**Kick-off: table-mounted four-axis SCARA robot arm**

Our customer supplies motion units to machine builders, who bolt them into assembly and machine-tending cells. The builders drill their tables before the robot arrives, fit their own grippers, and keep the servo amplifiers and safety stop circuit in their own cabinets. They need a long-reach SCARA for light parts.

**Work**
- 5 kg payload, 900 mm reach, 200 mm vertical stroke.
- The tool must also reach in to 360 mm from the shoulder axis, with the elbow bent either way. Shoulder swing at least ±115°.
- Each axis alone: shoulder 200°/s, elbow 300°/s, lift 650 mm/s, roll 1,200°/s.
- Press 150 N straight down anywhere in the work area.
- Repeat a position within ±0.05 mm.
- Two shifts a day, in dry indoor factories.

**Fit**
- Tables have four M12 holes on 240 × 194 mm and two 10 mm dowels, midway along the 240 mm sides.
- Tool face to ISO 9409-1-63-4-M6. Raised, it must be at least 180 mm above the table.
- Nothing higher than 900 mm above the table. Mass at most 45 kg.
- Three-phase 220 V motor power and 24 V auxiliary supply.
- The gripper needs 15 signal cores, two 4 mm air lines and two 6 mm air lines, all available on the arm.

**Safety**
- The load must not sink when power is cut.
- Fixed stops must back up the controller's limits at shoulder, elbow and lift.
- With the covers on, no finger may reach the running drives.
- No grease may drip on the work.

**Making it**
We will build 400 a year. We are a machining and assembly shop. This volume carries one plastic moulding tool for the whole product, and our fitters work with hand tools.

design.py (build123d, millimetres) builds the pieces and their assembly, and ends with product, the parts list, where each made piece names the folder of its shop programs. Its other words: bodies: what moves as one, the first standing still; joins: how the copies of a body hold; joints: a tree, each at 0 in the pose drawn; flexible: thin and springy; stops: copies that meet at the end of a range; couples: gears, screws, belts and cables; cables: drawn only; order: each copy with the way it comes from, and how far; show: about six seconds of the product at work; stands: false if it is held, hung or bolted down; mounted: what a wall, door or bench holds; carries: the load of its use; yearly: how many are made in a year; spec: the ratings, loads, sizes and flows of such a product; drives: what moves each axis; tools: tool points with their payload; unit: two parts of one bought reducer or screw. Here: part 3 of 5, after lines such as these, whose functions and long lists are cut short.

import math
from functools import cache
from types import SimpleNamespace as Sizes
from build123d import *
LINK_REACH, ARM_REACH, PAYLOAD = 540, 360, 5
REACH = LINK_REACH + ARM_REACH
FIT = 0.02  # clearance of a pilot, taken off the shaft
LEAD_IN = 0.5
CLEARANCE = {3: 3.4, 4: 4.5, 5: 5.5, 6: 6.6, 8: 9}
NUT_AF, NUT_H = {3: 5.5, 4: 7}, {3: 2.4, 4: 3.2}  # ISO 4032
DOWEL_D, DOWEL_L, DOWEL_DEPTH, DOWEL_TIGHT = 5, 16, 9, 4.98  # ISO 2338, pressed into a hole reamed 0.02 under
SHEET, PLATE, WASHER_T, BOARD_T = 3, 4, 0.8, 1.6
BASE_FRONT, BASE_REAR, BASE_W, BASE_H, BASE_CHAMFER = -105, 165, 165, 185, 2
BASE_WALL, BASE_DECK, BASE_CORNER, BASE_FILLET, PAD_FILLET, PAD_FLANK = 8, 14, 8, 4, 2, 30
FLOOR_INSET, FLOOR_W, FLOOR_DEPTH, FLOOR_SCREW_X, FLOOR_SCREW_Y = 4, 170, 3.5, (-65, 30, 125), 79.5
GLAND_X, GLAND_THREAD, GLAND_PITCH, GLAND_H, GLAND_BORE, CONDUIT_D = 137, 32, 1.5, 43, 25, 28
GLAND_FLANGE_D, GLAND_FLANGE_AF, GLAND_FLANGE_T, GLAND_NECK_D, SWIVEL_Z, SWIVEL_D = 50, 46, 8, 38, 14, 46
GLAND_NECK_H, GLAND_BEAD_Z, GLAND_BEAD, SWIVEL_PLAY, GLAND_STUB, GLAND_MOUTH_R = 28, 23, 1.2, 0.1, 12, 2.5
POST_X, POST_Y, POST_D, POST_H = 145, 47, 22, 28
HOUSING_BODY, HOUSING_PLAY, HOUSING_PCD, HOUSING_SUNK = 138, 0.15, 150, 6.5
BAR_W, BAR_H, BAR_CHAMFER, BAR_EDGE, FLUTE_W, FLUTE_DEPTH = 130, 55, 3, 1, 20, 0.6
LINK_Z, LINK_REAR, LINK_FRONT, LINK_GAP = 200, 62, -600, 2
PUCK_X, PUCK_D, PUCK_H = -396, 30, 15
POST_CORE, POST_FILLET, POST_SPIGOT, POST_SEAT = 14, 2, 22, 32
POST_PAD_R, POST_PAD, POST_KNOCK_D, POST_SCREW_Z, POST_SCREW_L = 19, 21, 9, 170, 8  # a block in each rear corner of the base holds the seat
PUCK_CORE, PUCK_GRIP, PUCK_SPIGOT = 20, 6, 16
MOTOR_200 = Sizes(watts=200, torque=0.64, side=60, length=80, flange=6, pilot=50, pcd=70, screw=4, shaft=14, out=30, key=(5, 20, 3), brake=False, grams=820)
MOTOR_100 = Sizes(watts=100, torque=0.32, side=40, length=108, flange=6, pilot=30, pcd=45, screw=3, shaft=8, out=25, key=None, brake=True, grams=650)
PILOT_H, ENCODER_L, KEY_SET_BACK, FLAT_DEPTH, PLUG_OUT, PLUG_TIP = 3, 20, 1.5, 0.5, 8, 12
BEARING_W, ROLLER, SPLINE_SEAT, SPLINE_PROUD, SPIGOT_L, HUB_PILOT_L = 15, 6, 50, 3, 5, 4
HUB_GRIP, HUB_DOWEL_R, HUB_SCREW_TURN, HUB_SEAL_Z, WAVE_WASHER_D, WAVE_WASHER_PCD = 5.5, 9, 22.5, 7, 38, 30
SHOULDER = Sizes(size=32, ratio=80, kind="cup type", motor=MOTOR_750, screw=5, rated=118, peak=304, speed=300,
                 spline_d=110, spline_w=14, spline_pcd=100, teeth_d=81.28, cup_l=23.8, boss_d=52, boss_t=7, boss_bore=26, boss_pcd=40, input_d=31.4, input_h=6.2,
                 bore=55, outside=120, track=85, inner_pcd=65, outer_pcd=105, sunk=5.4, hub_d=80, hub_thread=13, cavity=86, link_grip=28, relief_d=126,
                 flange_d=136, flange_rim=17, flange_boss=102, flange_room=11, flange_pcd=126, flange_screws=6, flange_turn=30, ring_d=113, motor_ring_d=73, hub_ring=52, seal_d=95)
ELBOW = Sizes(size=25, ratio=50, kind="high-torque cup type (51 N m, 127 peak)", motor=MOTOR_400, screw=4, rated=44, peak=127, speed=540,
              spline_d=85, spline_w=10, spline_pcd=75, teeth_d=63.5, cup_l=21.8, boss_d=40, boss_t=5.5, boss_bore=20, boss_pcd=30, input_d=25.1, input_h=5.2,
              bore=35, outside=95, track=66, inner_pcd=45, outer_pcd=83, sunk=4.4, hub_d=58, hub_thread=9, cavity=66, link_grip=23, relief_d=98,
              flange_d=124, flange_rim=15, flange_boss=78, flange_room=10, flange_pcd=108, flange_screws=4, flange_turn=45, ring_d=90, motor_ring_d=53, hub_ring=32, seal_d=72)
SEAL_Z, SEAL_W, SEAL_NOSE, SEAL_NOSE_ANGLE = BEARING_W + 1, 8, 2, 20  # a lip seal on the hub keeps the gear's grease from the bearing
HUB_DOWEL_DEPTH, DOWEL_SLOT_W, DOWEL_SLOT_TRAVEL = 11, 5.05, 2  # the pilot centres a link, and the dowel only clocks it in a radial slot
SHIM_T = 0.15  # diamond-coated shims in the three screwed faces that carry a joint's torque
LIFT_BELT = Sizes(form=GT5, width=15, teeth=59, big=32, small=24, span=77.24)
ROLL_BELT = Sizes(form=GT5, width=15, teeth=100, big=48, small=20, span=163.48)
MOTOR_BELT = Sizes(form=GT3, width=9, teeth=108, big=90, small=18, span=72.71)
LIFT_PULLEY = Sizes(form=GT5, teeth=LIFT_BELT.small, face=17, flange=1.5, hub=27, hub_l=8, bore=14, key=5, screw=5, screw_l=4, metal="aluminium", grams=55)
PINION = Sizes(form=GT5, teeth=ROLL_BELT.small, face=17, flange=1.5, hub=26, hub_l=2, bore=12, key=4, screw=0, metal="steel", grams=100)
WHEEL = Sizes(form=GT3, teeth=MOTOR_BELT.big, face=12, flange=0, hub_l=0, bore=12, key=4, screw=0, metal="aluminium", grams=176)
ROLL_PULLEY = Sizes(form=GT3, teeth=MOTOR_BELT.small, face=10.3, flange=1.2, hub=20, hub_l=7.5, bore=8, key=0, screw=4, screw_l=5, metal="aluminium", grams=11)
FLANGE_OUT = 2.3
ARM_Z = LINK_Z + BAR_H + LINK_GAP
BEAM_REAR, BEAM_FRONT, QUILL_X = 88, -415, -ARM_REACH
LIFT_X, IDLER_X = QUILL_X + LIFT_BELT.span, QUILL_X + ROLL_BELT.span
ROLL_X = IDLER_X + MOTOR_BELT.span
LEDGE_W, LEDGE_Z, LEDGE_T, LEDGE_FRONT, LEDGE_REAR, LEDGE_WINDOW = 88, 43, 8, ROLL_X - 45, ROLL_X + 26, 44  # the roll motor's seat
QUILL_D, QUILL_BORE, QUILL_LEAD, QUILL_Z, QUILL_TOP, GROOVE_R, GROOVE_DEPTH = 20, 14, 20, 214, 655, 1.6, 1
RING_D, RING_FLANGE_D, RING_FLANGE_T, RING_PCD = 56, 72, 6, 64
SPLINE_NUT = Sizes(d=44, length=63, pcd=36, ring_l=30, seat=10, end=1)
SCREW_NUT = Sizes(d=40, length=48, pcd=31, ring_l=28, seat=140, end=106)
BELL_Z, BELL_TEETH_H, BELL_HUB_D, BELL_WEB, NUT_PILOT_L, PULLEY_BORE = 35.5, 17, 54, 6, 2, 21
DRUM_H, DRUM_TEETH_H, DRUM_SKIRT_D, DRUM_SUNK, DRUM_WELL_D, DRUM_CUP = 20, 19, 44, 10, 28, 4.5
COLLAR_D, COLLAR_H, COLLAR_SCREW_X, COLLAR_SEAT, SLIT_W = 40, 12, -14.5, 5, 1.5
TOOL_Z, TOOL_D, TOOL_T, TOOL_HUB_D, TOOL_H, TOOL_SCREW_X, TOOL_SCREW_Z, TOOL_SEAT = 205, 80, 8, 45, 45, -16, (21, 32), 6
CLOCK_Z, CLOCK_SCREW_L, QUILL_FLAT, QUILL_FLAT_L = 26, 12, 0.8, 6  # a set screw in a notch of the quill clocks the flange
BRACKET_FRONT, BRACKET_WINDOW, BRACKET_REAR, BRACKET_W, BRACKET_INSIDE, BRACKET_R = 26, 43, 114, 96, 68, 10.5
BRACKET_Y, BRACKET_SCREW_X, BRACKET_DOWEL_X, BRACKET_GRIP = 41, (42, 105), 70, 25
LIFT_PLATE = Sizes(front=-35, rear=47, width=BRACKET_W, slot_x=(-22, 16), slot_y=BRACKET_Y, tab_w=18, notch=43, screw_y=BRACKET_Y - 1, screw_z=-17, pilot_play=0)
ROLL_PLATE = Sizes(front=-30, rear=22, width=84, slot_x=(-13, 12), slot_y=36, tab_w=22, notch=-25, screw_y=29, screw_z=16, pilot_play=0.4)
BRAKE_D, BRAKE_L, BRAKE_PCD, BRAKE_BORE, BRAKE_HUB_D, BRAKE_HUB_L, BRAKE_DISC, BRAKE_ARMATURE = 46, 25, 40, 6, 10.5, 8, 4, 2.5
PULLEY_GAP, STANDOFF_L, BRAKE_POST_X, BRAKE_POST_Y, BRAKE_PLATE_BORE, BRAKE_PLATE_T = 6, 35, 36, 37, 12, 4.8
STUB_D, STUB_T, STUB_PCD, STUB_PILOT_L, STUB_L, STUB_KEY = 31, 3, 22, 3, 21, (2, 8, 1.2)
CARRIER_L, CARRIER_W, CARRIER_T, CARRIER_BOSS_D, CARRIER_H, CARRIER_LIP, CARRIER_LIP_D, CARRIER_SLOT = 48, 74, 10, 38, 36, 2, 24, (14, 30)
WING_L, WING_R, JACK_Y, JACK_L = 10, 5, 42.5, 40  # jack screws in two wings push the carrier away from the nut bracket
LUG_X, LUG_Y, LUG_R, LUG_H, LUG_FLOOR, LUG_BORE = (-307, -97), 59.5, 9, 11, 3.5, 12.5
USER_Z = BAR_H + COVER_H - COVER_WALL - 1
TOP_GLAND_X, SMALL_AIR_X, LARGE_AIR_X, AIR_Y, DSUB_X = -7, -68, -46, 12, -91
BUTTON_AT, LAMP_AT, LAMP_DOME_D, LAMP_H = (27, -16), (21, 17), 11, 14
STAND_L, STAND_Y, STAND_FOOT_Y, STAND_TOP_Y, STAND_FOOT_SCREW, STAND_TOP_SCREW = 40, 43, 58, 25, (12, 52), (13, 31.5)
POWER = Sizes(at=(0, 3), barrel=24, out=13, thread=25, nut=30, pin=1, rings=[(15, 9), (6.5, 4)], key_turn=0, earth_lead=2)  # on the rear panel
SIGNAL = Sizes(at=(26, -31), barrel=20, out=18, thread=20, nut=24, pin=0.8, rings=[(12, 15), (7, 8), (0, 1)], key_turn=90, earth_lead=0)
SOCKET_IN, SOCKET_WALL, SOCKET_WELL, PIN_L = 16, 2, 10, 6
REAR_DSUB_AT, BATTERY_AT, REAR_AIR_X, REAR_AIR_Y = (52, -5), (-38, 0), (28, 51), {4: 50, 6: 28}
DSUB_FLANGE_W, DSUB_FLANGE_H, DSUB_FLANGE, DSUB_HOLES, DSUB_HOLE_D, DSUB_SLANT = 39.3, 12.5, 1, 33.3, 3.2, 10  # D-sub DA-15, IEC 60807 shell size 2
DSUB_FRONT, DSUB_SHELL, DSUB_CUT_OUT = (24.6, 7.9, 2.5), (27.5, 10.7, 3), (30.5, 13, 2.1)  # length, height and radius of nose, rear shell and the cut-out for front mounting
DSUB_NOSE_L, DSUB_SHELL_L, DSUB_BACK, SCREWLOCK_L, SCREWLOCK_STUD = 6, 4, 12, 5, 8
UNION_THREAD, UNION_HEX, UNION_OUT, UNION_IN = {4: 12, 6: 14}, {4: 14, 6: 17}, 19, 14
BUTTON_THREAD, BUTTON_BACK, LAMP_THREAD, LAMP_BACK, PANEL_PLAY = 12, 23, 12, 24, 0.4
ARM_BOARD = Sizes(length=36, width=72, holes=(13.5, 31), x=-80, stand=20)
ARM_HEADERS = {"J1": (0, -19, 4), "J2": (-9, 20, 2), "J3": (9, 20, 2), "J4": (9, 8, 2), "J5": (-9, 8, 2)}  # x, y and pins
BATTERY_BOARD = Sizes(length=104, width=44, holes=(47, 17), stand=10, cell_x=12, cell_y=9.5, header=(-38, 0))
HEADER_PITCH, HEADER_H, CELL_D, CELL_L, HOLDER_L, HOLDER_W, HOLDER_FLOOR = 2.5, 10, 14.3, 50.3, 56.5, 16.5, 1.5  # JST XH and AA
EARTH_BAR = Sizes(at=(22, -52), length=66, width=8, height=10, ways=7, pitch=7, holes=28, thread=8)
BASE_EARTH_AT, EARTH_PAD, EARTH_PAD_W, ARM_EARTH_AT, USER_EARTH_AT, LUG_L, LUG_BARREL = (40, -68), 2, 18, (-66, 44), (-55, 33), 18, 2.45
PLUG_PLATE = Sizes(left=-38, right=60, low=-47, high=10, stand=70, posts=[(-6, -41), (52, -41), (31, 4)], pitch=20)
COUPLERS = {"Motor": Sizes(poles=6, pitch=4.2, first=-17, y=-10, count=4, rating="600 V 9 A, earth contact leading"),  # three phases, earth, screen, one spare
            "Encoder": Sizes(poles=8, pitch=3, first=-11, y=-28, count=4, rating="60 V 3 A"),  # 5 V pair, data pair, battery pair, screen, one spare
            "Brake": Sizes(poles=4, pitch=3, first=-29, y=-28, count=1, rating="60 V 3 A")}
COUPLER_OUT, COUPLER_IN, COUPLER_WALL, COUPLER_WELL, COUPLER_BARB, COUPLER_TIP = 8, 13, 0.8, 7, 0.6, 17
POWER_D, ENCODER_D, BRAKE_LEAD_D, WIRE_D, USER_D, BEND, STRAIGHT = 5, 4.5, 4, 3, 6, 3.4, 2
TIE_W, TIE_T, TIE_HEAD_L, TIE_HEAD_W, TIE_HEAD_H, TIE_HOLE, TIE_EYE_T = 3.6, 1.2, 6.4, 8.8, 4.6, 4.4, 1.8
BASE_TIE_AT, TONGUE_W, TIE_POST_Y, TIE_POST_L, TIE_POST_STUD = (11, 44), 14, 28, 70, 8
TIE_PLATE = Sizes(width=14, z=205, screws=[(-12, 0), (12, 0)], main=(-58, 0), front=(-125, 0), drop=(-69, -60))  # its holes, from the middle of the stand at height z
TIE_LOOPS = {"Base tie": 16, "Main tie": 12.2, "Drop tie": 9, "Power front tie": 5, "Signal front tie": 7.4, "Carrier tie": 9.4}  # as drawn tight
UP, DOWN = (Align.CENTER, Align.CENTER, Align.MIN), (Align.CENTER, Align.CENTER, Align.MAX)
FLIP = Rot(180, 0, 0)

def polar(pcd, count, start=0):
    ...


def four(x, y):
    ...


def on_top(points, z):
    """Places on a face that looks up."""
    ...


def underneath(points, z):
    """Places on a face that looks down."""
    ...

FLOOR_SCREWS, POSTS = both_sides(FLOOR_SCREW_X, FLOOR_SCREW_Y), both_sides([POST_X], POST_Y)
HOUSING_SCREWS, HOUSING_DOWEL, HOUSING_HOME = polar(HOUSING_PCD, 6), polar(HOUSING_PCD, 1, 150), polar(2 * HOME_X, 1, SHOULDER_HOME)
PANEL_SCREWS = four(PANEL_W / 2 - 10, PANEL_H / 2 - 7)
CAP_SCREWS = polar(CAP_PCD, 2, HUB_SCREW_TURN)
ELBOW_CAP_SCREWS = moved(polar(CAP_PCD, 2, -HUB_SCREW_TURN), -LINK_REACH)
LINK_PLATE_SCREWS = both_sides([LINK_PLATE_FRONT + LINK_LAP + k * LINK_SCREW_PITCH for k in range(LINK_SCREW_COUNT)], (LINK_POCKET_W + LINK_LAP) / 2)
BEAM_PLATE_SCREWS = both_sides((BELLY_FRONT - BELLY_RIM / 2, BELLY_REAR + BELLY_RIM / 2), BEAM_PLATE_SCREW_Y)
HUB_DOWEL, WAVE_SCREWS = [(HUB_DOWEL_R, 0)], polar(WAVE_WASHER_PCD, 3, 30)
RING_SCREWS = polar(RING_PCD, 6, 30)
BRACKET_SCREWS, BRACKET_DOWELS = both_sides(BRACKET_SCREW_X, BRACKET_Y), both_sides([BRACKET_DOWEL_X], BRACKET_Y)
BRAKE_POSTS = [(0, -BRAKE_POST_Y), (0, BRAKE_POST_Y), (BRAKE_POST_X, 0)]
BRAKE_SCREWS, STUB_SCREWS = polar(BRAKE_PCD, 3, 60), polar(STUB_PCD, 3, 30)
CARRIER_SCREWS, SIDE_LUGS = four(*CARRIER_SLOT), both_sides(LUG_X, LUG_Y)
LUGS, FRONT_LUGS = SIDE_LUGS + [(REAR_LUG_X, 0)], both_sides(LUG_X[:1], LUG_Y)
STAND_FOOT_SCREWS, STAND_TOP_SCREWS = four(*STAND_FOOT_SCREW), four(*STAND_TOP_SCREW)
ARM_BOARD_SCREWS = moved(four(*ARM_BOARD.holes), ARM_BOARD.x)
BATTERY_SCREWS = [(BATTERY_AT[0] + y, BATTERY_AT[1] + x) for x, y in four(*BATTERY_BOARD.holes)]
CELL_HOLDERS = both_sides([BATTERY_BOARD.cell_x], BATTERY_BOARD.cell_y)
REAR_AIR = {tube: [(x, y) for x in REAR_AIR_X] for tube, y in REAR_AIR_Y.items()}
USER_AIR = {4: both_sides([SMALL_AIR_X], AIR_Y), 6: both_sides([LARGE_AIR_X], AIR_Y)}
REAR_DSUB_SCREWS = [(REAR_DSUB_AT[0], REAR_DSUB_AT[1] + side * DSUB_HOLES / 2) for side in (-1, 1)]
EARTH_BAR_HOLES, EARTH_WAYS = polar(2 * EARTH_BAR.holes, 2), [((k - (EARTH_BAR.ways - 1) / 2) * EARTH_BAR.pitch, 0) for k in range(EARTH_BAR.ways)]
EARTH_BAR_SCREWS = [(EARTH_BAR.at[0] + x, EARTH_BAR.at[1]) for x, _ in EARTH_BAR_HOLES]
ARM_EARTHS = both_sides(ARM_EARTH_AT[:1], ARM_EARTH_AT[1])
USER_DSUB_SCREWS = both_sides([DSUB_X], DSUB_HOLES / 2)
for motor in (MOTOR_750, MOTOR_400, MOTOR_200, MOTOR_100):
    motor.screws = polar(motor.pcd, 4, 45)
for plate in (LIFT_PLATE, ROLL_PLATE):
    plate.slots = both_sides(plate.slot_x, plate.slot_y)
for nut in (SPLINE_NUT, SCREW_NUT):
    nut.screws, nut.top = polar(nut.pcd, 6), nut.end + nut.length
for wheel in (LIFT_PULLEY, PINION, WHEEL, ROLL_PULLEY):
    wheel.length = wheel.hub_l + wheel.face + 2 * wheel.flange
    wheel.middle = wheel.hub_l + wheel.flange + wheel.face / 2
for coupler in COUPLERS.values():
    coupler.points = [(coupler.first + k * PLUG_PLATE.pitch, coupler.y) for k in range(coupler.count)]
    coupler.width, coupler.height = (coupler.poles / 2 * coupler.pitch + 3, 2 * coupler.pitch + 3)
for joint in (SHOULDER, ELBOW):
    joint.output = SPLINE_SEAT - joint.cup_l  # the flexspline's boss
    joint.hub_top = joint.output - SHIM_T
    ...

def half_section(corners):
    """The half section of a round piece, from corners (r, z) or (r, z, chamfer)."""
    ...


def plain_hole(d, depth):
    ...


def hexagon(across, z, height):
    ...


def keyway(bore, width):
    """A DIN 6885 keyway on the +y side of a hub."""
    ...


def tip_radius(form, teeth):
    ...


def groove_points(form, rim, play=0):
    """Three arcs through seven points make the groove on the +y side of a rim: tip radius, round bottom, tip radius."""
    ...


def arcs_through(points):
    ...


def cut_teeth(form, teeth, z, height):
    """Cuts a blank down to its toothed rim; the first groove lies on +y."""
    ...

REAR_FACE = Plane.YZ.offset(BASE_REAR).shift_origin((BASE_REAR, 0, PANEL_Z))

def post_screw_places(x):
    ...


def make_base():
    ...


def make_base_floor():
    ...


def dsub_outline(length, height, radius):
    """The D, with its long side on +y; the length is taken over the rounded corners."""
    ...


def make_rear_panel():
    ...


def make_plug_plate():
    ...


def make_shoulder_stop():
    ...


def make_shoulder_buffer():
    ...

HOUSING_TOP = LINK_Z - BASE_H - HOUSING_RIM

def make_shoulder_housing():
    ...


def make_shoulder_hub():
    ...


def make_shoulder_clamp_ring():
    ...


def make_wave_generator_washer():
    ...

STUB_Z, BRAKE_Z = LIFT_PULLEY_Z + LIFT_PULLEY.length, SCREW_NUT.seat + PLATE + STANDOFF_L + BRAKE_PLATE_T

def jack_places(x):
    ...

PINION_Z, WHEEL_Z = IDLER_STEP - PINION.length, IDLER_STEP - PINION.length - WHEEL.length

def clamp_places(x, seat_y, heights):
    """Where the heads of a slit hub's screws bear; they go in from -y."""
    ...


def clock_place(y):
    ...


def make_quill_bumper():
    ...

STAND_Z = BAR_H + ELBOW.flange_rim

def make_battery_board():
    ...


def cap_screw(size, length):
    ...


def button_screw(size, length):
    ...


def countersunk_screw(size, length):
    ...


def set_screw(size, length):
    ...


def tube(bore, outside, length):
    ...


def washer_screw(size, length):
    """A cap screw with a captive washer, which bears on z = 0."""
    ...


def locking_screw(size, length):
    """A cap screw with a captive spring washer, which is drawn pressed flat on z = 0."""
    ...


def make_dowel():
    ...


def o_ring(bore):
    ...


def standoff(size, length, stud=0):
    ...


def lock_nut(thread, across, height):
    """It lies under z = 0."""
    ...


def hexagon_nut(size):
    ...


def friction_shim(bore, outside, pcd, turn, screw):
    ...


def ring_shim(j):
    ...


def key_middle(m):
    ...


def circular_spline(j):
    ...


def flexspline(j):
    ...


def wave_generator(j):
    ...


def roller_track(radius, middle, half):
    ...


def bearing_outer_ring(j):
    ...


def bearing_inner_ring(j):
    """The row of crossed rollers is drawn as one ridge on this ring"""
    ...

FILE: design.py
def output_seal(j):
    """A rotary shaft seal. Its open side faces the grease, and its sprung lip is drawn as it sits on the hub."""
    shaft, outside, low, high = j.hub_d / 2, j.seal_d / 2, SEAL_Z, SEAL_Z + SEAL_W
    with BuildPart() as seal:
        revolve(half_section([(outside, low, LEAD_IN), (outside, high, LEAD_IN), (outside - 2, high), (outside - 2, low + 2.2), (shaft + 2.4, low + 2.2),
                              (shaft + 2.4, high - 0.5), (shaft + 1.8, high - 0.5), (shaft, high - 2.3), (shaft + 1.6, low + 2.2), (shaft + 1.6, low)]), Axis.Z)
        with Locations((0, 0, high - 2.7)):  # garter spring
            Torus(shaft + 2.7, 0.6)
    return seal.part


# Bought: ball screw spline. The nuts are drawn in the outer arm's heights, their ball rows as ridges
SPLINE_GROOVES = polar(QUILL_D + 2 * (GROOVE_R - GROOVE_DEPTH), 4, 45)


def make_quill():
    length, track = QUILL_TOP - QUILL_Z, QUILL_D / 2 + GROOVE_R - GROOVE_DEPTH - 0.2
    turn = Edge.make_helix(QUILL_LEAD, QUILL_LEAD, track)
    groove = Solid.sweep(Face(Wire.make_circle(GROOVE_R, Plane(turn @ 0, z_dir=turn % 0))), Wire([turn]), is_frenet=True)
    with BuildPart() as shaft:
        revolve(half_section([(QUILL_BORE / 2, 0), ((QUILL_D - FIT) / 2, 0, LEAD_IN), ((QUILL_D - FIT) / 2, length, LEAD_IN), (QUILL_BORE / 2, length)]), Axis.Z)
        with Locations(SPLINE_GROOVES):
            Cylinder(GROOVE_R, length, align=UP, mode=Mode.SUBTRACT)
        with Locations((0, QUILL_D / 2, TOOL_Z + CLOCK_Z - QUILL_Z)):
            Box(QUILL_D / 2, 2 * QUILL_FLAT, QUILL_FLAT_L, mode=Mode.SUBTRACT)
        for k in range(4, int(length / QUILL_LEAD) - 1):
            add(Pos(0, 0, k * QUILL_LEAD + 5) * Rot(0, 0, 45) * groove, mode=Mode.SUBTRACT)
    return shaft.part


def ring_span(nut):
    """The spline nut's flange is under its seat, the screw nut's on it."""
    flange = nut.seat - RING_FLANGE_T if nut is SPLINE_NUT else nut.seat
    return (flange, flange) if nut is SPLINE_NUT else (flange + RING_FLANGE_T - nut.ring_l, flange)


def ball_rows(nut, gap):
    low = ring_span(nut)[0]
    return [*roller_track(nut.d / 2 + gap, low + 7, 2.5), *roller_track(nut.d / 2 + gap, low + nut.ring_l - 7, 2.5)]


def nut_ring(nut):
    low, flange = ring_span(nut)
    inside, outside, high = nut.d / 2 + 0.08, (RING_D - FIT) / 2, low + nut.ring_l
    with BuildPart() as ring:
        revolve(half_section([(outside, high, LEAD_IN), (outside, low, LEAD_IN), (inside, low), *ball_rows(nut, 0.08), (inside, high)]), Axis.Z)
        with Locations((0, 0, flange)):
            add(tube(RING_D - 2, RING_FLANGE_D, RING_FLANGE_T))
        with Locations(on_top(RING_SCREWS, flange + RING_FLANGE_T)):
            plain_hole(CLEARANCE[4], RING_FLANGE_T)
    return ring.part


def turning_nut(nut):
    inside, outside = QUILL_D / 2 + 0.03, (nut.d - FIT) / 2
    with BuildPart() as body:
        revolve(half_section([(inside, nut.top, LEAD_IN), (inside, nut.end, LEAD_IN), (outside, nut.end, LEAD_IN), *ball_rows(nut, -FIT / 2), (outside, nut.top, LEAD_IN)]), Axis.Z)
        if nut is SPLINE_NUT:
            with Locations(on_top(SPLINE_GROOVES, nut.end + 5)):
                Cylinder(GROOVE_R - 0.04, nut.length - 10, align=UP)
        with Locations(on_top(nut.screws, nut.top)):
            plain_hole(5, 8)
    return body.part


# Bought: belts, pulleys and brake
def belt_circles(belt, out=0):
    """The radii of a belt on its two pulleys, so far outside the pitch line, and the slant of its runs."""
    r1, r2 = (teeth * belt.form.pitch / (2 * math.pi) + out for teeth in (belt.big, belt.small))
    return r1, r2, math.asin((r1 - r2) / belt.span)


def belt_point(belt, along, out):
    """The point that lies so far along the loop, clockwise from the top of the big pulley, and so far outside the pitch line."""
    r1, r2, a = belt_circles(belt)
    run, wrap = belt.span * math.cos(a), r2 * (math.pi - 2 * a)
    if along < run:
        return (r1 + out) * math.sin(a) + along * math.cos(a), (r1 + out) * math.cos(a) - along * math.sin(a)
    if along < run + wrap:
        turn = math.pi / 2 - a - (along - run) / r2
        return belt.span + (r2 + out) * math.cos(turn), (r2 + out) * math.sin(turn)
    back = along - run - wrap
    if back < run:
        return belt.span + (r2 + out) * math.sin(a) - back * math.cos(a), -(r2 + out) * math.cos(a) - back * math.sin(a)
    turn = a - math.pi / 2 - (back - run) / r1
    return (r1 + out) * math.cos(turn), (r1 + out) * math.sin(turn)


def mesh(belt, turn=0):
    """With the big pulley turned so far: where the belt's first tooth lies, and how far the small pulley is turned."""
    r1, r2, a = belt_circles(belt)
    first = -r1 * (a + math.radians(turn)) % belt.form.pitch
    return first, -math.degrees(a + (first - belt.span * math.cos(a)) % belt.form.pitch / r2) % (360 / belt.small)


def belt_tooth(belt, along):
    """A tooth fills the groove of the pulley that it lies on; on the runs it is the tooth of a very large one."""
    form, (x, y) = belt.form, belt_point(belt, along, 0)
    rims = [tip_radius(form, teeth) for teeth, at in ((belt.big, 0), (belt.small, belt.span)) if math.hypot(x - at, y) < tip_radius(form, teeth) + form.land + 0.001]
    rim, root = min(rims + [1000]), Vector(belt_point(belt, along, -form.land))
    out = (Vector(x, y) - root).normalized()
    return [root + Vector(out.Y, -out.X) * point.X + out * (point.Y - rim) for point in groove_points(form, rim, FIT)]


def timing_belt(belt, turn=0):
    form, first = belt.form, mesh(belt, turn)[0]
    teeth = [belt_tooth(belt, first + k * form.pitch) for k in range(belt.teeth)]
    inside = Wire([edge for tooth, after in zip(teeth, teeth[1:] + teeth[:1]) for edge in (*arcs_through(tooth), Edge.make_line(tooth[-1], after[0]))])
    r1, r2, a = belt_circles(belt, form.back)
    (x1, y1), (x2, y2) = (r1 * math.sin(a), r1 * math.cos(a)), (belt.span + r2 * math.sin(a), r2 * math.cos(a))
    with BuildPart() as loop:
        with BuildLine() as back:
            Line((x1, y1), (x2, y2))
            ThreePointArc((x2, y2), (belt.span + r2, 0), (x2, -y2))
            Line((x2, -y2), (x1, -y1))
            ThreePointArc((x1, -y1), (-r1, 0), (x1, y1))
        extrude(Pos(0, 0, -belt.width / 2) * Face(back.wire(), [inside]), belt.width, dir=(0, 0, 1))
    return loop.part


def set_screw_places(wheel):
    """One bears on the key or the flat, the other on the round shaft."""
    first = wheel.bore / 2 + (wheel.key - MOTOR_200.key[2] if wheel.key else -FLAT_DEPTH)
    return [Rot(0, 0, turn) * Pos(0, tip + wheel.screw_l, wheel.hub_l / 2) * Rot(-90, 0, 0) for turn, tip in ((0, first), (90, (wheel.bore - FIT) / 2))]


def timing_pulley(wheel):
    bore, outside = wheel.bore / 2, tip_radius(wheel.form, wheel.teeth) + FLANGE_OUT
    hub = [(wheel.hub / 2, 0, 0.3), (wheel.hub / 2, wheel.hub_l)] if wheel.hub_l else []
    with BuildPart() as pulley:
        revolve(half_section([(bore, 0, 0.3), *hub, (outside, wheel.hub_l), (outside, wheel.length), (bore, wheel.length, 0.3)]), Axis.Z)
        cut_teeth(wheel.form, wheel.teeth, wheel.hub_l + wheel.flange, wheel.face)
        if wheel.screw:
            with Locations([Pos(0, 0, wheel.hub_l / 2) * Rot(0, 0, turn) * Rot(90, 0, 0) for turn in (0, 90)]):
                plain_hole(wheel.screw, wheel.hub)
        if wheel.key:
            keyway(wheel.bore, wheel.key)
        if wheel is LIFT_PULLEY:
            with Locations(on_top(STUB_SCREWS, wheel.length)):
                plain_hole(3, 8)
    return pulley.part


BRAKE_COIL_Z, BRAKE_LEAD_Z, BRAKE_LEAD_TURN = BRAKE_DISC + BRAKE_ARMATURE + 0.1, 12, 30


def make_brake_coil():
    with BuildPart() as coil:
        revolve(half_section([(BRAKE_HUB_D / 2 + 0.5, BRAKE_COIL_Z), (BRAKE_D / 2, BRAKE_COIL_Z), (BRAKE_D / 2, BRAKE_L, 0.5), (BRAKE_HUB_D / 2 + 0.5, BRAKE_L)]), Axis.Z)
        with Locations(BRAKE_SCREWS):
            Cylinder(2.5, BRAKE_COIL_Z, align=UP)
            Cylinder(1.6, BRAKE_L, align=UP, mode=Mode.SUBTRACT)
    return coil.part


def make_brake_armature():
    with BuildPart() as plate:
        with BuildSketch(Plane.XY.offset(BRAKE_DISC)):
            Circle(BRAKE_D / 2 + 0.5)
            Circle(BRAKE_HUB_D / 2 + 0.5, mode=Mode.SUBTRACT)
            with Locations(BRAKE_SCREWS):
                Circle(2.55, mode=Mode.SUBTRACT)
        extrude(amount=BRAKE_ARMATURE)
    return plate.part


def make_brake_disc():
    with BuildPart() as disc:
        Cylinder(BRAKE_PCD / 2 - 3.5, BRAKE_DISC, align=UP)
        Cylinder(BRAKE_HUB_D / 2, BRAKE_HUB_L, align=UP)
        Hole(BRAKE_BORE / 2)
        keyway(BRAKE_BORE, STUB_KEY[0])
    return disc.part


# Bought: glands, connectors and fittings. The panel's outer face lies on z = 0.
@cache
def make_conduit_gland():
    """The fixed half of a swivel gland; a bead on its neck keeps the swivel on. The bundle passes loose through its rounded mouths."""
    flange, neck, bore = GLAND_FLANGE_D / 2, GLAND_NECK_D / 2, GLAND_BORE / 2
    with BuildPart() as gland:
        revolve(half_section([(bore, -GLAND_STUB), (GLAND_THREAD / 2, -GLAND_STUB), (GLAND_THREAD / 2, 0), (flange, 0), (flange, GLAND_FLANGE_T, 1), (neck, GLAND_FLANGE_T),
                              *roller_track(neck, GLAND_BEAD_Z, GLAND_BEAD), (neck, GLAND_NECK_H), (bore, GLAND_NECK_H)]), Axis.Z)
        fillet(gland.edges().filter_by(GeomType.CIRCLE).group_by(SortBy.RADIUS)[0], GLAND_MOUTH_R)
        with BuildSketch():
            Circle(flange)
            RegularPolygon(GLAND_FLANGE_AF / 2, 6, major_radius=False, mode=Mode.SUBTRACT)
        extrude(amount=GLAND_FLANGE_T, mode=Mode.SUBTRACT)
    return gland.part


@cache
def make_gland_swivel():
    """It grips the conduit and turns with it."""
    neck, outside, roof, shoulder = GLAND_NECK_D / 2 + SWIVEL_PLAY, SWIVEL_D / 2, GLAND_NECK_H + SWIVEL_PLAY, GLAND_H - 10
    with BuildPart() as swivel:
        with BuildSketch(Plane.XZ):
            with BuildLine():
                Polyline((CONDUIT_D / 2 + 1.5, GLAND_H), (CONDUIT_D / 2, GLAND_H), (CONDUIT_D / 2, roof), (neck, roof), *roller_track(neck, GLAND_BEAD_Z, GLAND_BEAD)[::-1],
                         (neck, SWIVEL_Z), (outside, SWIVEL_Z), (outside, shoulder))
                TangentArc((outside, shoulder), (CONDUIT_D / 2 + 1.5, GLAND_H), tangent=(0, 1))
            make_face()
        revolve(axis=Axis.Z)
        with BuildSketch(Plane.XY.offset(SWIVEL_Z + 1)):
            RegularPolygon(outside + 0.1, 6, major_radius=False)
            Circle(outside + 3, mode=Mode.INTERSECT)
            Circle(outside - 1, mode=Mode.SUBTRACT)
        extrude(amount=shoulder - SWIVEL_Z - 1)
    return swivel.part


def tie_eye(loop):
    """The back of a tie's screw eye, from the middle of its loop; the bundle runs along y."""
    return Pos(-(loop + TIE_T + TIE_HEAD_L) / 2, 0, -loop / 2 - TIE_HEAD_H - TIE_HOLE) * Rot(0, 90, 0)


@cache
def cable_tie(loop):
    """It is drawn closed, with its tail cut off."""
    r = loop / 2
    with BuildPart() as tie:
        with Locations((-r - TIE_T / 2, 0, -r - TIE_HEAD_H / 2)):
            Box(TIE_HEAD_L, TIE_HEAD_W, TIE_HEAD_H)
        fillet(tie.edges().filter_by(Axis.Z), TIE_T)
        with BuildSketch(Plane.XZ):
            for radius, mode in ((r + TIE_T, Mode.ADD), (r, Mode.SUBTRACT)):
                Circle(radius, mode=mode)
                Rectangle(radius, radius, align=(Align.MAX, Align.MAX), mode=mode)
        extrude(amount=TIE_W / 2, both=True)
        with BuildSketch(Plane(tie_eye(loop))):
            Circle(TIE_HOLE)
            Rectangle(TIE_HOLE + 1, 1.4 * TIE_HOLE, align=(Align.MAX, Align.CENTER))
            Circle(TIE_HOLE / 2, mode=Mode.SUBTRACT)
        extrude(amount=TIE_EYE_T)
    return tie.part

def round_socket(s):
    barrel, flange, floor = s.barrel / 2, s.thread / 2 + 2.5, s.out - SOCKET_WELL
    pins = [point for pcd, count in s.rings for point in polar(pcd, count, 90 + s.key_turn + 180 / count)]
    with BuildPart() as socket:
        revolve(half_section([(0, -SOCKET_IN), (s.thread / 2, -SOCKET_IN, 0.5), (s.thread / 2, 0), (flange, 0), (flange, 4), (barrel, 4),
                              (barrel, s.out, 1.5), (barrel - SOCKET_WALL, s.out), (barrel - SOCKET_WALL, floor), (0, floor)]), Axis.Z)
        with Locations(on_top(pins, floor)):
            Cylinder(s.pin / 2, PIN_L, align=UP)
        if s.earth_lead:  # the earth pin is stouter and longer, so that it makes first and breaks last
            with Locations(on_top(pins[-1:], floor)):
                Cylinder(0.75 * s.pin, PIN_L + s.earth_lead, align=UP)
        with Locations(Rot(0, 0, s.key_turn) * Pos(0, barrel - SOCKET_WALL, floor)):  # key
            Box(2, 2, SOCKET_WELL - 1, align=UP)
    return socket.part


def coupler_socket(c):
    """It snaps into the plug plate by two ears; a slot keys its plug."""
    root, ear, tip = c.height / 2, c.height / 2 + COUPLER_WALL, c.height / 2 + 2 * COUPLER_WALL
    side = [(root, -COUPLER_IN), (tip, -COUPLER_IN), (tip, -2 * SHEET), (tip + COUPLER_BARB, -SHEET - 0.5), (tip + COUPLER_BARB, -SHEET), (tip, -SHEET), (tip, -1), (ear, -1),
            (ear, 1.5 - COUPLER_IN), (root, 1.5 - COUPLER_IN)]
    with BuildPart() as socket:
        with Locations((0, 0, COUPLER_OUT)):
            Box(c.width, c.height, COUPLER_OUT + COUPLER_IN, align=DOWN)
        Box(c.width + 3, c.height, 1.5, align=UP)
        for way in (-1, 1):
            extrude(Plane.YZ * Face(Wire.make_polygon([(way * y, z) for y, z in side])), 2, both=True)
        with Locations((0, 0, COUPLER_OUT)):
            Box(c.width - 2 * COUPLER_WALL, c.height - 2 * COUPLER_WALL, COUPLER_WELL, align=DOWN, mode=Mode.SUBTRACT)
            with Locations((0, root)):
                Box(1.6, 4 * COUPLER_WALL, COUPLER_WELL - 2, align=DOWN, mode=Mode.SUBTRACT)
    return socket.part


def coupler_plug(c):
    less, floor = 2 * COUPLER_WALL + 0.1, COUPLER_OUT - COUPLER_WELL
    with BuildPart() as plug:
        with Locations((0, 0, COUPLER_TIP)):
            Box(c.width - less, c.height - less, COUPLER_TIP - floor, align=DOWN)
            with Locations((0, (c.height - less) / 2)):
                Box(1.5, 2 * COUPLER_WALL, COUPLER_TIP - floor - 2, align=DOWN)
    return plug.part


@cache
def make_dsub_socket():
    """D-sub DA-15, fitted from the front, so that its plug goes fully home."""
    with BuildPart() as socket:
        with BuildSketch():
            RectangleRounded(DSUB_FLANGE_W, DSUB_FLANGE_H, 1)
            with Locations(polar(DSUB_HOLES, 2)):
                Circle(DSUB_HOLE_D / 2, mode=Mode.SUBTRACT)
        extrude(amount=DSUB_FLANGE)
        extrude(dsub_outline(*DSUB_FRONT), DSUB_FLANGE + DSUB_NOSE_L, dir=(0, 0, 1))
        extrude(dsub_outline(*DSUB_SHELL), DSUB_SHELL_L, dir=(0, 0, -1))
        extrude(dsub_outline(*DSUB_FRONT), DSUB_BACK, dir=(0, 0, -1))
        with Locations([(2.74 * (k - (count - 1) / 2), y, DSUB_FLANGE + DSUB_NOSE_L) for count, y in ((8, 1.42), (7, -1.42)) for k in range(count)]):
            plain_hole(1.1, 4)
    return socket.part


@cache
def bulkhead_union(air):
    thread = UNION_THREAD[air] / 2
    with BuildPart() as union:
        revolve(half_section([(0, -UNION_IN), (thread, -UNION_IN, 0.6), (thread, UNION_OUT - 3, 0.6), (air / 2 + 1, UNION_OUT - 3), (air / 2 + 1, UNION_OUT - 1.5), (air / 2 + 3, UNION_OUT - 1.5),
                              (air / 2 + 3, UNION_OUT, 0.3), (0, UNION_OUT)]), Axis.Z)
        hexagon(UNION_HEX[air], 0, 6)
        Hole(air / 2 - 0.75)
        with Locations(Pos(0, 0, UNION_OUT), Pos(0, 0, -UNION_IN) * FLIP):
            plain_hole(air + 0.1, 13)
    return union.part


def make_release_button():
    with BuildPart() as button:
        revolve(half_section([(0, -18), (5, -18), (5, -12), (BUTTON_THREAD / 2, -12), (BUTTON_THREAD / 2, 0), (7, 0), (7, 1.5, 0.8), (4.5, 1.5), (4.5, 1.8), (0, 1.8)]), Axis.Z)
        with Locations(on_top(polar(5, 2), -BUTTON_BACK)):  # solder tabs
            Box(0.5, 2.2, BUTTON_BACK - 18, align=UP)
    return button.part


def make_lamp():
    dome = LAMP_DOME_D / 2
    with BuildPart() as lamp:
        revolve(half_section([(0, -LAMP_BACK), (LAMP_THREAD / 2, -LAMP_BACK, 0.4), (LAMP_THREAD / 2, 0), (7, 0), (7, 5, 0.7), (dome, 5), (dome, LAMP_H), (0, LAMP_H)]), Axis.Z)
        fillet(lamp.edges().sort_by(Axis.Z)[-1], dome - 0.5)
    return lamp.part


@cache
def make_earth_lug():
    """The teeth in its ring bite through the oxide under it."""
    with BuildPart() as lug:
        with BuildSketch():
            Circle(4.25)
            Rectangle(9, 3.4, align=(Align.MIN, Align.CENTER))
            Circle(2.15, mode=Mode.SUBTRACT)
            with PolarLocations(2.3, 8):
                Rectangle(1.4, 0.7, mode=Mode.SUBTRACT)
        extrude(amount=WASHER_T)
        with Locations(Pos(LUG_L, 0, LUG_BARREL) * Rot(0, 90, 0)):
            Cylinder(LUG_BARREL, 11, align=DOWN)
    return lug.part


def make_earth_bar():
    """Each way takes one wire under its own terminal screw."""
    with BuildPart() as bar:
        Box(EARTH_BAR.length, EARTH_BAR.width, EARTH_BAR.height, align=UP)
        with Locations(on_top(EARTH_WAYS, EARTH_BAR.height)):
            plain_hole(WIRE_D + 0.2, EARTH_BAR.height - 2)
        with Locations([Pos(x, EARTH_BAR.width / 2, EARTH_BAR.height / 2) * Rot(-90, 0, 0) for x, _ in EARTH_WAYS]):
            Cylinder(2.5, 2, align=UP)
        with Locations(underneath(EARTH_BAR_HOLES, 0)):
            plain_hole(4, EARTH_BAR.thread)
    return bar.part


@cache
def header(pins):
    """JST XH socket, with the slot that keys its plug."""
    length = HEADER_PITCH * (pins + 1)
    with BuildPart() as socket:
        Box(length, 5.8, 7, align=UP)
        with Locations((0, 0, 7)):
            Box(length - 1.6, 4.2, 5, align=DOWN, mode=Mode.SUBTRACT)
            with Locations((0, 2.5)):
                Box(1.6, 1, 5, align=DOWN, mode=Mode.SUBTRACT)
    return socket.part


@cache
def header_plug(pins):
    with BuildPart() as plug:
        with Locations((0, 0, 2)):
            Box(HEADER_PITCH * (pins + 1) - 1.7, 4.1, HEADER_H - 2, align=UP)
            with Locations((0, 2.4)):
                Box(1.5, 0.8, 5, align=UP)
    return plug.part


@cache
def make_cell_holder():
    with BuildPart() as holder:
        Box(HOLDER_L, HOLDER_W, HOLDER_FLOOR + 0.7 * CELL_D, align=UP)
        with Locations(Pos(0, 0, HOLDER_FLOOR + CELL_D / 2) * Rot(0, 90, 0)):
            Cylinder(CELL_D / 2, CELL_L, mode=Mode.SUBTRACT)
    return holder.part


@cache
def make_cell():
    with BuildPart() as cell:
        revolve(half_section([(0, 0), (CELL_D / 2, 0, 0.4), (CELL_D / 2, CELL_L - 1.2, 0.4), (2.55, CELL_L - 1.2), (2.55, CELL_L), (0, CELL_L)]), Axis.Z)
    return cell.part


# Places
def within(frame, places):
    return [frame * place for place in places]


LINK, ARM = Pos(0, 0, LINK_Z), Pos(-LINK_REACH, 0, ARM_Z)
SHOULDER.at, ELBOW.at = LINK * FLIP, LINK * Pos(-LINK_REACH, 0, BAR_H)
OVER = Rot(0, 180, 0)  # upside down, with the key still on +y
for joint, turn in ((SHOULDER, 180), (ELBOW, 0)):
    joint.input_at = joint.at * Rot(0, 0, turn)
    joint.motor_at = joint.input_at * Pos(0, 0, SPLINE_SEAT + joint.motor.out) * OVER

QUILL, IDLER = ARM * Pos(QUILL_X, 0), ARM * Pos(IDLER_X, 0)
BRACKET, TOOL, COLLAR = QUILL * Pos(0, 0, BAR_H), Pos(-REACH, 0, TOOL_Z), Pos(-REACH, 0, QUILL_TOP - COLLAR_H)

LIFT_MOTOR = ARM * Pos(LIFT_X, 0, SCREW_NUT.seat)
LIFT_ROTOR = LIFT_MOTOR * Rot(0, 0, mesh(LIFT_BELT)[1])
LIFT_PULLEY.at = LIFT_ROTOR * Pos(0, 0, PULLEY_GAP)
STUB, BRAKE = LIFT_PULLEY.at * Pos(0, 0, LIFT_PULLEY.length), ARM * Pos(LIFT_X, 0, BRAKE_Z)

IDLER_TURN = mesh(ROLL_BELT)[1]
IDLER_SHAFT = IDLER * Rot(0, 0, IDLER_TURN)
CARRIER, MOTOR_BELT_Z = IDLER * Pos(0, 0, BAR_H), WHEEL_Z + WHEEL.middle
PINION.at, WHEEL.at = IDLER_SHAFT * Pos(0, 0, PINION_Z), IDLER_SHAFT * Pos(0, 0, WHEEL_Z)
ROLL_SEAT, ROLL_TURN = ARM * Pos(ROLL_X, 0, LEDGE_Z), Rot(0, 0, mesh(MOTOR_BELT, IDLER_TURN)[1])
ROLL_MOTOR, ROLL_ROTOR = ROLL_SEAT * Pos(0, 0, PLATE) * FLIP, ROLL_SEAT * Pos(0, 0, PLATE) * ROLL_TURN * OVER
ROLL_PULLEY.at = ARM * Pos(ROLL_X, 0, MOTOR_BELT_Z + ROLL_PULLEY.middle) * ROLL_TURN * OVER

REAR, USER = REAR_FACE.location, ARM * Pos(0, 0, USER_Z - SHEET)  # the inner faces of the two panels
ARM_BOARD.at = ARM * Pos(ARM_BOARD.x, 0, BAR_H + ARM_BOARD.stand)
BATTERY_BOARD.at = REAR * Pos(*BATTERY_AT, -BATTERY_BOARD.stand) * FLIP * Rot(0, 0, -90)
HEADERS = {name: ARM_BOARD.at * Pos(x, y, BOARD_T) for name, (x, y, _) in ARM_HEADERS.items()}
BATTERY_HEADER = BATTERY_BOARD.at * Pos(*BATTERY_BOARD.header, BOARD_T) * Rot(0, 0, 90)
PLUG_PLATE.at, EARTH_BAR.on = REAR * Pos(0, 0, -PLUG_PLATE.stand - SHEET), REAR * Pos(*EARTH_BAR.at) * FLIP
ARM_LUGS = [ARM * place * Rot(0, 0, 180) for place in on_top(ARM_EARTHS, BAR_H)]
BASE_LUG, USER_LUG = REAR * Pos(*BASE_EARTH_AT, -BASE_WALL - EARTH_PAD) * OVER, USER * Pos(*USER_EARTH_AT) * OVER
GLANDS, PUCK = [Pos(GLAND_X, 0, BASE_H), USER * Pos(TOP_GLAND_X, 0, SHEET) * Rot(0, 0, 30)], LINK * Pos(PUCK_X, 0, BAR_H)
UPPER_BUMPER = QUILL * Pos(0, 0, SCREW_NUT.top + DRUM_H - DRUM_CUP)
TENSION_L = 25
TIE_FACE_Y, TIE_POST = STAND_Y - 2 * SHEET, CARRIER * Pos(0, TIE_POST_Y, CARRIER_T)


def on_tie_plate(side, hole, turn):
    """A screw's place on the inner face of a tie plate. The tie's loop hangs under it (turn 0), or lies ahead of it (90)."""
    return ARM * Pos(hole[0], side * TIE_FACE_Y, TIE_PLATE.z + hole[1]) * Rot(0, turn, 0) * Plane((0, 0, 0), x_dir=(0, 0, 1), z_dir=(0, -side, 0)).location


TIE_EYES = {
    "Base tie": [REAR * Pos(*BASE_TIE_AT, -BASE_WALL) * FLIP],
    "Main tie": [on_tie_plate(side, TIE_PLATE.main, 0) for side in (-1, 1)],
    "Drop tie": [on_tie_plate(side, TIE_PLATE.drop, 90) for side in (-1, 1)],
    "Power front tie": [on_tie_plate(-1, TIE_PLATE.front, 0)],
    "Signal front tie": [on_tie_plate(1, TIE_PLATE.front, 0)],
    "Carrier tie": [TIE_POST * Pos(0, 0, TIE_POST_L) * Rot(0, 0, 90)],
}
PLATE_TIES = ("Main tie", "Drop tie", "Power front tie", "Signal front tie")


def key_place(frame, shaft, key, middle):
    return frame * Plane((0, shaft / 2 - key[2], middle), x_dir=(0, 0, 1), z_dir=(0, 1, 0)).location


def motor_key_place(frame, m):
    return key_place(frame, m.shaft, m.key, key_middle(m))


def tension_places(frame, plate, x):
    """The screws' tips bear on the piece ahead and push the plate back; nuts lock them against the tabs."""
    return [frame * Pos(x, side * plate.screw_y, plate.screw_z) * Rot(0, 90, 0) for side in (-1, 1)]


# Parts of which there are several, with their places
SEVERAL = {
    "Shoulder stop": on_top(POSTS, BASE_H),
    "Shoulder buffer": on_top(POSTS, BASE_H),
    "Link cap": [LINK * Pos(0, 0, BAR_H - SHEET), LINK * Pos(-LINK_REACH, 0, SHEET) * FLIP],
    "Conduit gland": GLANDS,
    "Gland swivel": GLANDS,
    "Bracket dowel": within(BRACKET, on_top(BRACKET_DOWELS, -DOWEL_DEPTH)),
    "Brake standoff": within(LIFT_MOTOR, on_top(BRAKE_POSTS, PLATE)),
    "Conduit stand": [ARM * Pos(0, 0, STAND_Z) * Rot(0, 0, turn) for turn in (0, 180)],
    "Tie plate": [ARM * Pos(0, y, TIE_PLATE.z) * Rot(90, 0, 0) for y in (-TIE_FACE_Y, TIE_FACE_Y + SHEET)],
    **{name: [eye * tie_eye(TIE_LOOPS[name]).inverse() for eye in eyes] for name, eyes in TIE_EYES.items()},
    "Plug plate standoff": within(REAR, underneath(PLUG_PLATE.posts, 0)),
    "Arm board standoff": within(ARM, on_top(ARM_BOARD_SCREWS, BAR_H)),
    "Battery standoff": within(REAR, underneath(BATTERY_SCREWS, 0)),
    "Cell holder": within(BATTERY_BOARD.at, on_top(CELL_HOLDERS, BOARD_T)),
    "Two-way header": [HEADERS[name] for name in ("J2", "J3", "J4", "J5")],
    "Earth lug": [BASE_LUG, *ARM_LUGS, USER_LUG],
    "Carrier tension nut": within(CARRIER, jack_places(-CARRIER_L / 2 - NUT_H[4])),
    "Roll tension nut": tension_places(ROLL_SEAT, ROLL_PLATE, ROLL_PLATE.front - PLATE),
    "Lift tension nut": tension_places(LIFT_MOTOR, LIFT_PLATE, LIFT_PLATE.rear + 2 * PLATE),
    "Rear screwlock": within(REAR, on_top(REAR_DSUB_SCREWS, SHEET + DSUB_FLANGE)),
    "User screwlock": within(USER, on_top(USER_DSUB_SCREWS, SHEET + DSUB_FLANGE)),
    "Rear screwlock nut": within(REAR, underneath(REAR_DSUB_SCREWS, 0)),
    "User screwlock nut": within(USER, underneath(USER_DSUB_SCREWS, 0)),
}
SEVERAL["Two-way plug"] = SEVERAL["Two-way header"]
SEVERAL["Cell"] = [place * Pos(-CELL_L / 2, 0, HOLDER_FLOOR + CELL_D / 2) * Rot(0, 90, 0) for place in SEVERAL["Cell holder"]]
for name, coupler in COUPLERS.items():
    SEVERAL[f"{name} lead socket"] = SEVERAL[f"{name} lead plug"] = within(PLUG_PLATE.at, underneath(coupler.points, 0))
for air, size in ((4, "small"), (6, "large")):
    SEVERAL[f"Rear {size} union"], SEVERAL[f"Rear {size} nut"] = (within(REAR, underneath(REAR_AIR[air], z)) for z in (0, SHEET))
    SEVERAL[f"User {size} union"], SEVERAL[f"User {size} nut"] = (within(USER, on_top(USER_AIR[air], z)) for z in (SHEET, 0))

# Screws: standard, size, length, and where the heads bear
CAP, BUTTON, SUNK, GRUB = "ISO4762", "ISO7380", "ISO10642", "ISO4026"
SEMS, LOCKING, JACK = "socket cap screw with captive washer", "socket cap screw with captive spring washer", "fully threaded socket cap screw"
SCREWS = {
    "Housing screw": (CAP, 6, 20, within(SHOULDER.at, underneath(HOUSING_SCREWS, HOUSING_TOP + HOUSING_SUNK))),
    "Base floor screw": (SUNK, 3, 10, underneath(FLOOR_SCREWS, FLOOR_DEPTH - SHEET)),
    "Shoulder stop screw": (GRUB, 5, POST_SCREW_L, post_screw_places(POST_X + (POST_SPIGOT - FIT) / 2 + POST_SCREW_L)),
    "Elbow stop screw": (CAP, 8, 30, [PUCK * Pos(0, 0, PUCK_GRIP)]),
    "Link cap screw": (SUNK, 3, 10, within(LINK, on_top(CAP_SCREWS, BAR_H))),
    "Elbow cap screw": (SUNK, 3, 10, within(LINK, underneath(ELBOW_CAP_SCREWS, 0))),
    "Link plate screw": (SUNK, 3, 10, within(LINK, underneath(LINK_PLATE_SCREWS, 0))),
    "Beam plate screw": (SUNK, 3, 10, within(ARM, underneath(BEAM_PLATE_SCREWS, 0))),
    "Spline ring screw": (CAP, 4, 16, within(QUILL, underneath(RING_SCREWS, SPLINE_NUT.seat - RING_FLANGE_T))),
    "Spline pulley screw": (CAP, 5, 12, within(QUILL, on_top(SPLINE_NUT.screws, SPLINE_NUT.top + BELL_WEB))),
    "Screw ring screw": (CAP, 4, 16, within(QUILL, on_top(RING_SCREWS, SCREW_NUT.seat + RING_FLANGE_T))),
    "Screw pulley screw": (CAP, 5, 16, within(QUILL, on_top(SCREW_NUT.screws, SCREW_NUT.top + DRUM_H - DRUM_SUNK))),
    "Bracket screw": (CAP, 5, 35, within(BRACKET, on_top(BRACKET_SCREWS, BRACKET_GRIP))),
    "Carrier screw": (SEMS, 4, 20, within(CARRIER, on_top(CARRIER_SCREWS, CARRIER_T))),
    "Carrier tension screw": (JACK, 4, JACK_L, within(CARRIER, jack_places(BRACKET_REAR - ROLL_BELT.span + JACK_L))),
    "Wheel screw": (CAP, 5, 14, [WHEEL.at * Pos(0, 0, -SHEET) * FLIP]),
    "Roll plate screw": (SEMS, 4, 12, within(ROLL_SEAT, on_top(ROLL_PLATE.slots, PLATE))),
    "Lift plate screw": (SEMS, 4, 12, within(LIFT_MOTOR, on_top(LIFT_PLATE.slots, PLATE))),
    "Roll tension screw": (GRUB, 4, TENSION_L, tension_places(ROLL_SEAT, ROLL_PLATE, CARRIER_L / 2 - MOTOR_BELT.span + TENSION_L)),
    "Lift tension screw": (GRUB, 4, TENSION_L, tension_places(LIFT_MOTOR, LIFT_PLATE, BRACKET_REAR - LIFT_BELT.span + TENSION_L)),
    "Roll motor screw": (CAP, 3, 10, within(ROLL_MOTOR, underneath(MOTOR_100.screws, -MOTOR_100.flange))),
    "Lift motor screw": (CAP, 4, 10, within(LIFT_MOTOR, underneath(MOTOR_200.screws, -MOTOR_200.flange))),
    "Stub screw": (SUNK, 3, 10, within(STUB, on_top(STUB_SCREWS, STUB_T))),
    "Brake standoff screw": (SUNK, 3, 10, within(LIFT_MOTOR, underneath(BRAKE_POSTS, 0))),
    "Brake plate screw": (SUNK, 3, 10, within(BRAKE, on_top(BRAKE_POSTS, 0))),
    "Brake screw": (CAP, 3, 30, within(BRAKE, on_top(BRAKE_SCREWS, BRAKE_L))),
    "Collar screw": (CAP, 4, 16, within(COLLAR, clamp_places(COLLAR_SCREW_X, COLLAR_SEAT, [COLLAR_H / 2]))),
    "Tool flange screw": (CAP, 5, 16, within(TOOL, clamp_places(TOOL_SCREW_X, TOOL_SEAT, TOOL_SCREW_Z))),
    "Tool flange set screw": (GRUB, 5, CLOCK_SCREW_L, [TOOL * clock_place(QUILL_D / 2 - QUILL_FLAT + CLOCK_SCREW_L)]),
    "Stand screw": (CAP, 4, 10, within(ARM, on_top(STAND_FOOT_SCREWS, STAND_Z + SHEET))),
    "Tie plate screw": (BUTTON, 4, 6, [ARM * Pos(x, side * STAND_Y, TIE_PLATE.z) * Rot(-90 * side, 0, 0) for side in (-1, 1) for x, _ in TIE_PLATE.screws]),
    "Arm tie screw": (BUTTON, 4, 6, [eye * Pos(0, 0, TIE_EYE_T) for name in PLATE_TIES for eye in TIE_EYES[name]]),
    "Carrier tie screw": (BUTTON, 4, 6, [TIE_EYES["Carrier tie"][0] * Pos(0, 0, TIE_EYE_T)]),
    "Base tie screw": (BUTTON, 4, 8, [TIE_EYES["Base tie"][0] * Pos(0, 0, TIE_EYE_T)]),
    "User panel screw": (SUNK, 3, 6, within(USER, on_top(STAND_TOP_SCREWS, SHEET))),
    "Arm board screw": (BUTTON, 3, 6, within(ARM_BOARD.at, on_top(four(*ARM_BOARD.holes), BOARD_T))),
    "Arm earth screw": (LOCKING, 4, 10, [lug * Pos(0, 0, WASHER_T) for lug in ARM_LUGS]),
    "User earth screw": (LOCKING, 4, 5, [USER_LUG * Pos(0, 0, WASHER_T)]),
    "Cover screw": (CAP, 4, 12, within(ARM, on_top(LUGS, BAR_H + LUG_FLOOR))),
    "Rear panel screw": (BUTTON, 4, 10, within(REAR, on_top(PANEL_SCREWS, SHEET))),
    "Rear earth screw": (LOCKING, 4, 10, within(REAR, on_top(EARTH_BAR_SCREWS, SHEET))),
    "Base earth screw": (LOCKING, 4, 10, [BASE_LUG * Pos(0, 0, WASHER_T)]),
    "Plug standoff screw": (BUTTON, 4, 10, within(REAR, on_top(PLUG_PLATE.posts, SHEET))),
    "Plug plate screw": (BUTTON, 4, 10, within(PLUG_PLATE.at, underneath(PLUG_PLATE.posts, 0))),
    "Battery standoff screw": (BUTTON, 3, 6, within(REAR, on_top(BATTERY_SCREWS, SHEET))),
    "Battery board screw": (BUTTON, 3, 6, within(BATTERY_BOARD.at, on_top(four(*BATTERY_BOARD.holes), BOARD_T))),
}
JOINTS = {"Shoulder": SHOULDER, "Elbow": ELBOW}
PULLEYS = {"Lift pulley": LIFT_PULLEY, "Roll pinion": PINION, "Roll wheel": WHEEL, "Roll pulley": ROLL_PULLEY}
SCREWS |= {f"{name} set screw": (GRUB, wheel.screw, wheel.screw_l, within(wheel.at, set_screw_places(wheel))) for name, wheel in PULLEYS.items() if wheel.screw}
for (name, j), (link_l, boss_l, spline_l, motor_l) in zip(JOINTS.items(), ((35, 20, 25, 16), (30, 16, 20, 12))):
    SCREWS |= {
        f"{name} bearing screw": (CAP, j.screw, 20, within(j.at, underneath(j.outer_screws, j.sunk))),
        f"{name} hub screw": (CAP, j.screw, 12, within(j.at, on_top(j.inner_screws, BEARING_W + HUB_GRIP))),
        f"{name} link screw": (CAP, j.screw, link_l, within(j.at, underneath(j.inner_screws, -j.link_grip))),
        f"{name} flexspline screw": (CAP, j.screw, boss_l, within(j.at, on_top(j.boss_screws, j.output + j.boss_t + SHEET))),
        f"{name} spline screw": (CAP, j.screw, spline_l, within(j.at, on_top(j.spline_screws, SPLINE_SEAT + j.spline_w))),
        f"{name} flange screw": (CAP, 5, 25, within(j.at, on_top(j.flange_holes, j.face + j.flange_rim))),
        f"{name} motor screw": (CAP, j.motor.screw, motor_l, within(j.motor_at, underneath(j.motor.screws, -j.motor.flange))),
        f"{name} washer screw": (CAP, 3, 8, within(j.input_at, underneath(WAVE_SCREWS, SPLINE_SEAT - SHEET))),
        f"{name} shaft screw": (CAP, 5, 12, within(j.input_at, underneath([(0, 0)], SPLINE_SEAT - SHEET))),
    }


def screws(name):
    standard, size, length, places = SCREWS[name]
    screw = {CAP: cap_screw, JACK: cap_screw, BUTTON: button_screw, SUNK: countersunk_screw, GRUB: set_screw, SEMS: washer_screw, LOCKING: locking_screw}[standard](size, length)
    return [place * screw for place in places]


def several(name, piece):
    return [place * piece for place in SEVERAL[name]]


def ties(name):
    return several(name, cable_tie(TIE_LOOPS[name]))


if __name__ == "__main__":
    wave_washer, bumper, screwlock = make_wave_generator_washer(), make_quill_bumper(), standoff(3, SCREWLOCK_L, SCREWLOCK_STUD)
    assembly = Compound(children=[
        make_base(),  # Base-1
        Pos(0, 0, FLOOR_DEPTH - SHEET) * make_base_floor(),  # Base floor-1
        *screws("Base floor screw"),  # Base floor screw
        *several("Shoulder stop", make_shoulder_stop()),  # Shoulder stop
        *screws("Shoulder stop screw"),  # Shoulder stop screw
        *several("Shoulder buffer", make_shoulder_buffer()),  # Shoulder buffer
        *several("Conduit gland", make_conduit_gland()),  # Conduit gland
        *several("Gland swivel", make_gland_swivel()),  # Gland swivel
        *several("Earth lug", make_earth_lug()),  # Earth lug
        *screws("Base earth screw"),  # Base earth screw
        *ties("Base tie"),  # Base tie
        *screws("Base tie screw"),  # Base tie screw

        REAR * make_rear_panel(),  # Rear panel-1
        *screws("Rear panel screw"),  # Rear panel screw
        REAR * Pos(*POWER.at, SHEET) * round_socket(POWER),  # Power socket-1
        REAR * Pos(*POWER.at) * lock_nut(POWER.thread, POWER.nut, 4),  # Power socket nut-1
        REAR * Pos(*SIGNAL.at, SHEET) * round_socket(SIGNAL),  # Signal socket-1
        REAR * Pos(*SIGNAL.at) * lock_nut(SIGNAL.thread, SIGNAL.nut, 4),  # Socket nut-1
        REAR * Pos(*REAR_DSUB_AT, SHEET) * Rot(0, 0, 90) * make_dsub_socket(),  # User socket-1
        *several("Rear screwlock", screwlock),  # Rear screwlock
        *several("Rear screwlock nut", hexagon_nut(3)),  # Rear screwlock nut
        *several("Rear small union", bulkhead_union(4)),  # Rear small union
        *several("Rear small nut", lock_nut(UNION_THREAD[4], UNION_HEX[4], 4)),  # Rear small nut

        *several("Rear large union", bulkhead_union(6)),  # Rear large union
        *several("Rear large nut", lock_nut(UNION_THREAD[6], UNION_HEX[6], 4)),  # Rear large nut
        *screws("Rear earth screw"),  # Rear earth screw
        EARTH_BAR.on * make_earth_bar(),  # Earth bar-1
        *several("Plug plate standoff", standoff(4, PLUG_PLATE.stand)),  # Plug plate standoff
        *screws("Plug standoff screw"),  # Plug standoff screw
        PLUG_PLATE.at * make_plug_plate(),  # Plug plate-1
        *screws("Plug plate screw"),  # Plug plate screw
        *several("Motor lead socket", coupler_socket(COUPLERS["Motor"])),  # Motor lead socket
        *several("Motor lead plug", coupler_plug(COUPLERS["Motor"])),  # Motor lead plug
        *several("Encoder lead socket", coupler_socket(COUPLERS["Encoder"])),  # Encoder lead socket
        *several("Encoder lead plug", coupler_plug(COUPLERS["Encoder"])),  # Encoder lead plug
        *several("Brake lead socket", coupler_socket(COUPLERS["Brake"])),  # Brake lead socket
        *several("Brake lead plug", coupler_plug(COUPLERS["Brake"])),  # Brake lead plug
        *several("Battery standoff", standoff(3, BATTERY_BOARD.stand)),  # Battery standoff
        *screws("Battery standoff screw"),  # Battery standoff screw
        BATTERY_BOARD.at * make_battery_board(),  # Battery board-1
        *screws("Battery board screw"),  # Battery board screw
        *several("Cell holder", make_cell_holder()),  # Cell holder
        *several("Cell", make_cell()),  # Cell
        BATTERY_HEADER * header(2),  # Battery header-1
        BATTERY_HEADER * header_plug(2),  # Battery plug-1

        SHOULDER.at * make_shoulder_housing(),  # Shoulder housing-1
        Pos(*HOUSING_DOWEL[0], BASE_H - DOWEL_DEPTH) * make_dowel(),  # Housing dowel-1
        *screws("Housing screw"),  # Housing screw
        SHOULDER.at * output_seal(SHOULDER),  # Shoulder output seal-1
        SHOULDER.at * bearing_outer_ring(SHOULDER),  # Shoulder bearing outer ring-1
        *screws("Shoulder bearing screw"),  # Shoulder bearing screw
        SHOULDER.at * bearing_inner_ring(SHOULDER),  # Shoulder bearing inner ring-1
        SHOULDER.at * make_shoulder_hub(),  # Shoulder hub-1
        *screws("Shoulder hub screw"),  # Shoulder hub screw
        SHOULDER.at * Pos(0, 0, HUB_SEAL_Z) * o_ring(SHOULDER.hub_ring),  # Shoulder hub seal-1
        SHOULDER.at * Pos(*HUB_DOWEL[0], HUB_DOWEL_DEPTH - SPIGOT_L - DOWEL_L) * make_dowel(),  # Shoulder dowel-1
        *screws("Shoulder link screw"),  # Shoulder link screw
        *[SHOULDER.at * Pos(0, 0, z) * ring_shim(SHOULDER) for z in (BEARING_W, -SHIM_T)],  # Shoulder ring shim
        SHOULDER.at * Pos(0, 0, SHOULDER.hub_top) * friction_shim(SHOULDER.boss_bore + 0.2, SHOULDER.boss_d, SHOULDER.boss_pcd, HUB_SCREW_TURN, SHOULDER.screw),  # Shoulder boss shim-1
        SHOULDER.at * flexspline(SHOULDER),  # Shoulder flexspline-1
        SHOULDER.at * Pos(0, 0, SHOULDER.output + SHOULDER.boss_t) * make_shoulder_clamp_ring(),  # Shoulder clamp ring-1
        *screws("Shoulder flexspline screw"),  # Shoulder flexspline screw
        SHOULDER.at * circular_spline(SHOULDER),  # Shoulder circular spline-1
        *screws("Shoulder spline screw"),  # Shoulder spline screw
        SHOULDER.input_at * wave_generator(SHOULDER),  # Shoulder wave generator-1
        SHOULDER.input_at * Pos(0, 0, SPLINE_SEAT - SHEET) * wave_washer,  # Wave generator washer-1
        *screws("Shoulder washer screw"),  # Shoulder washer screw
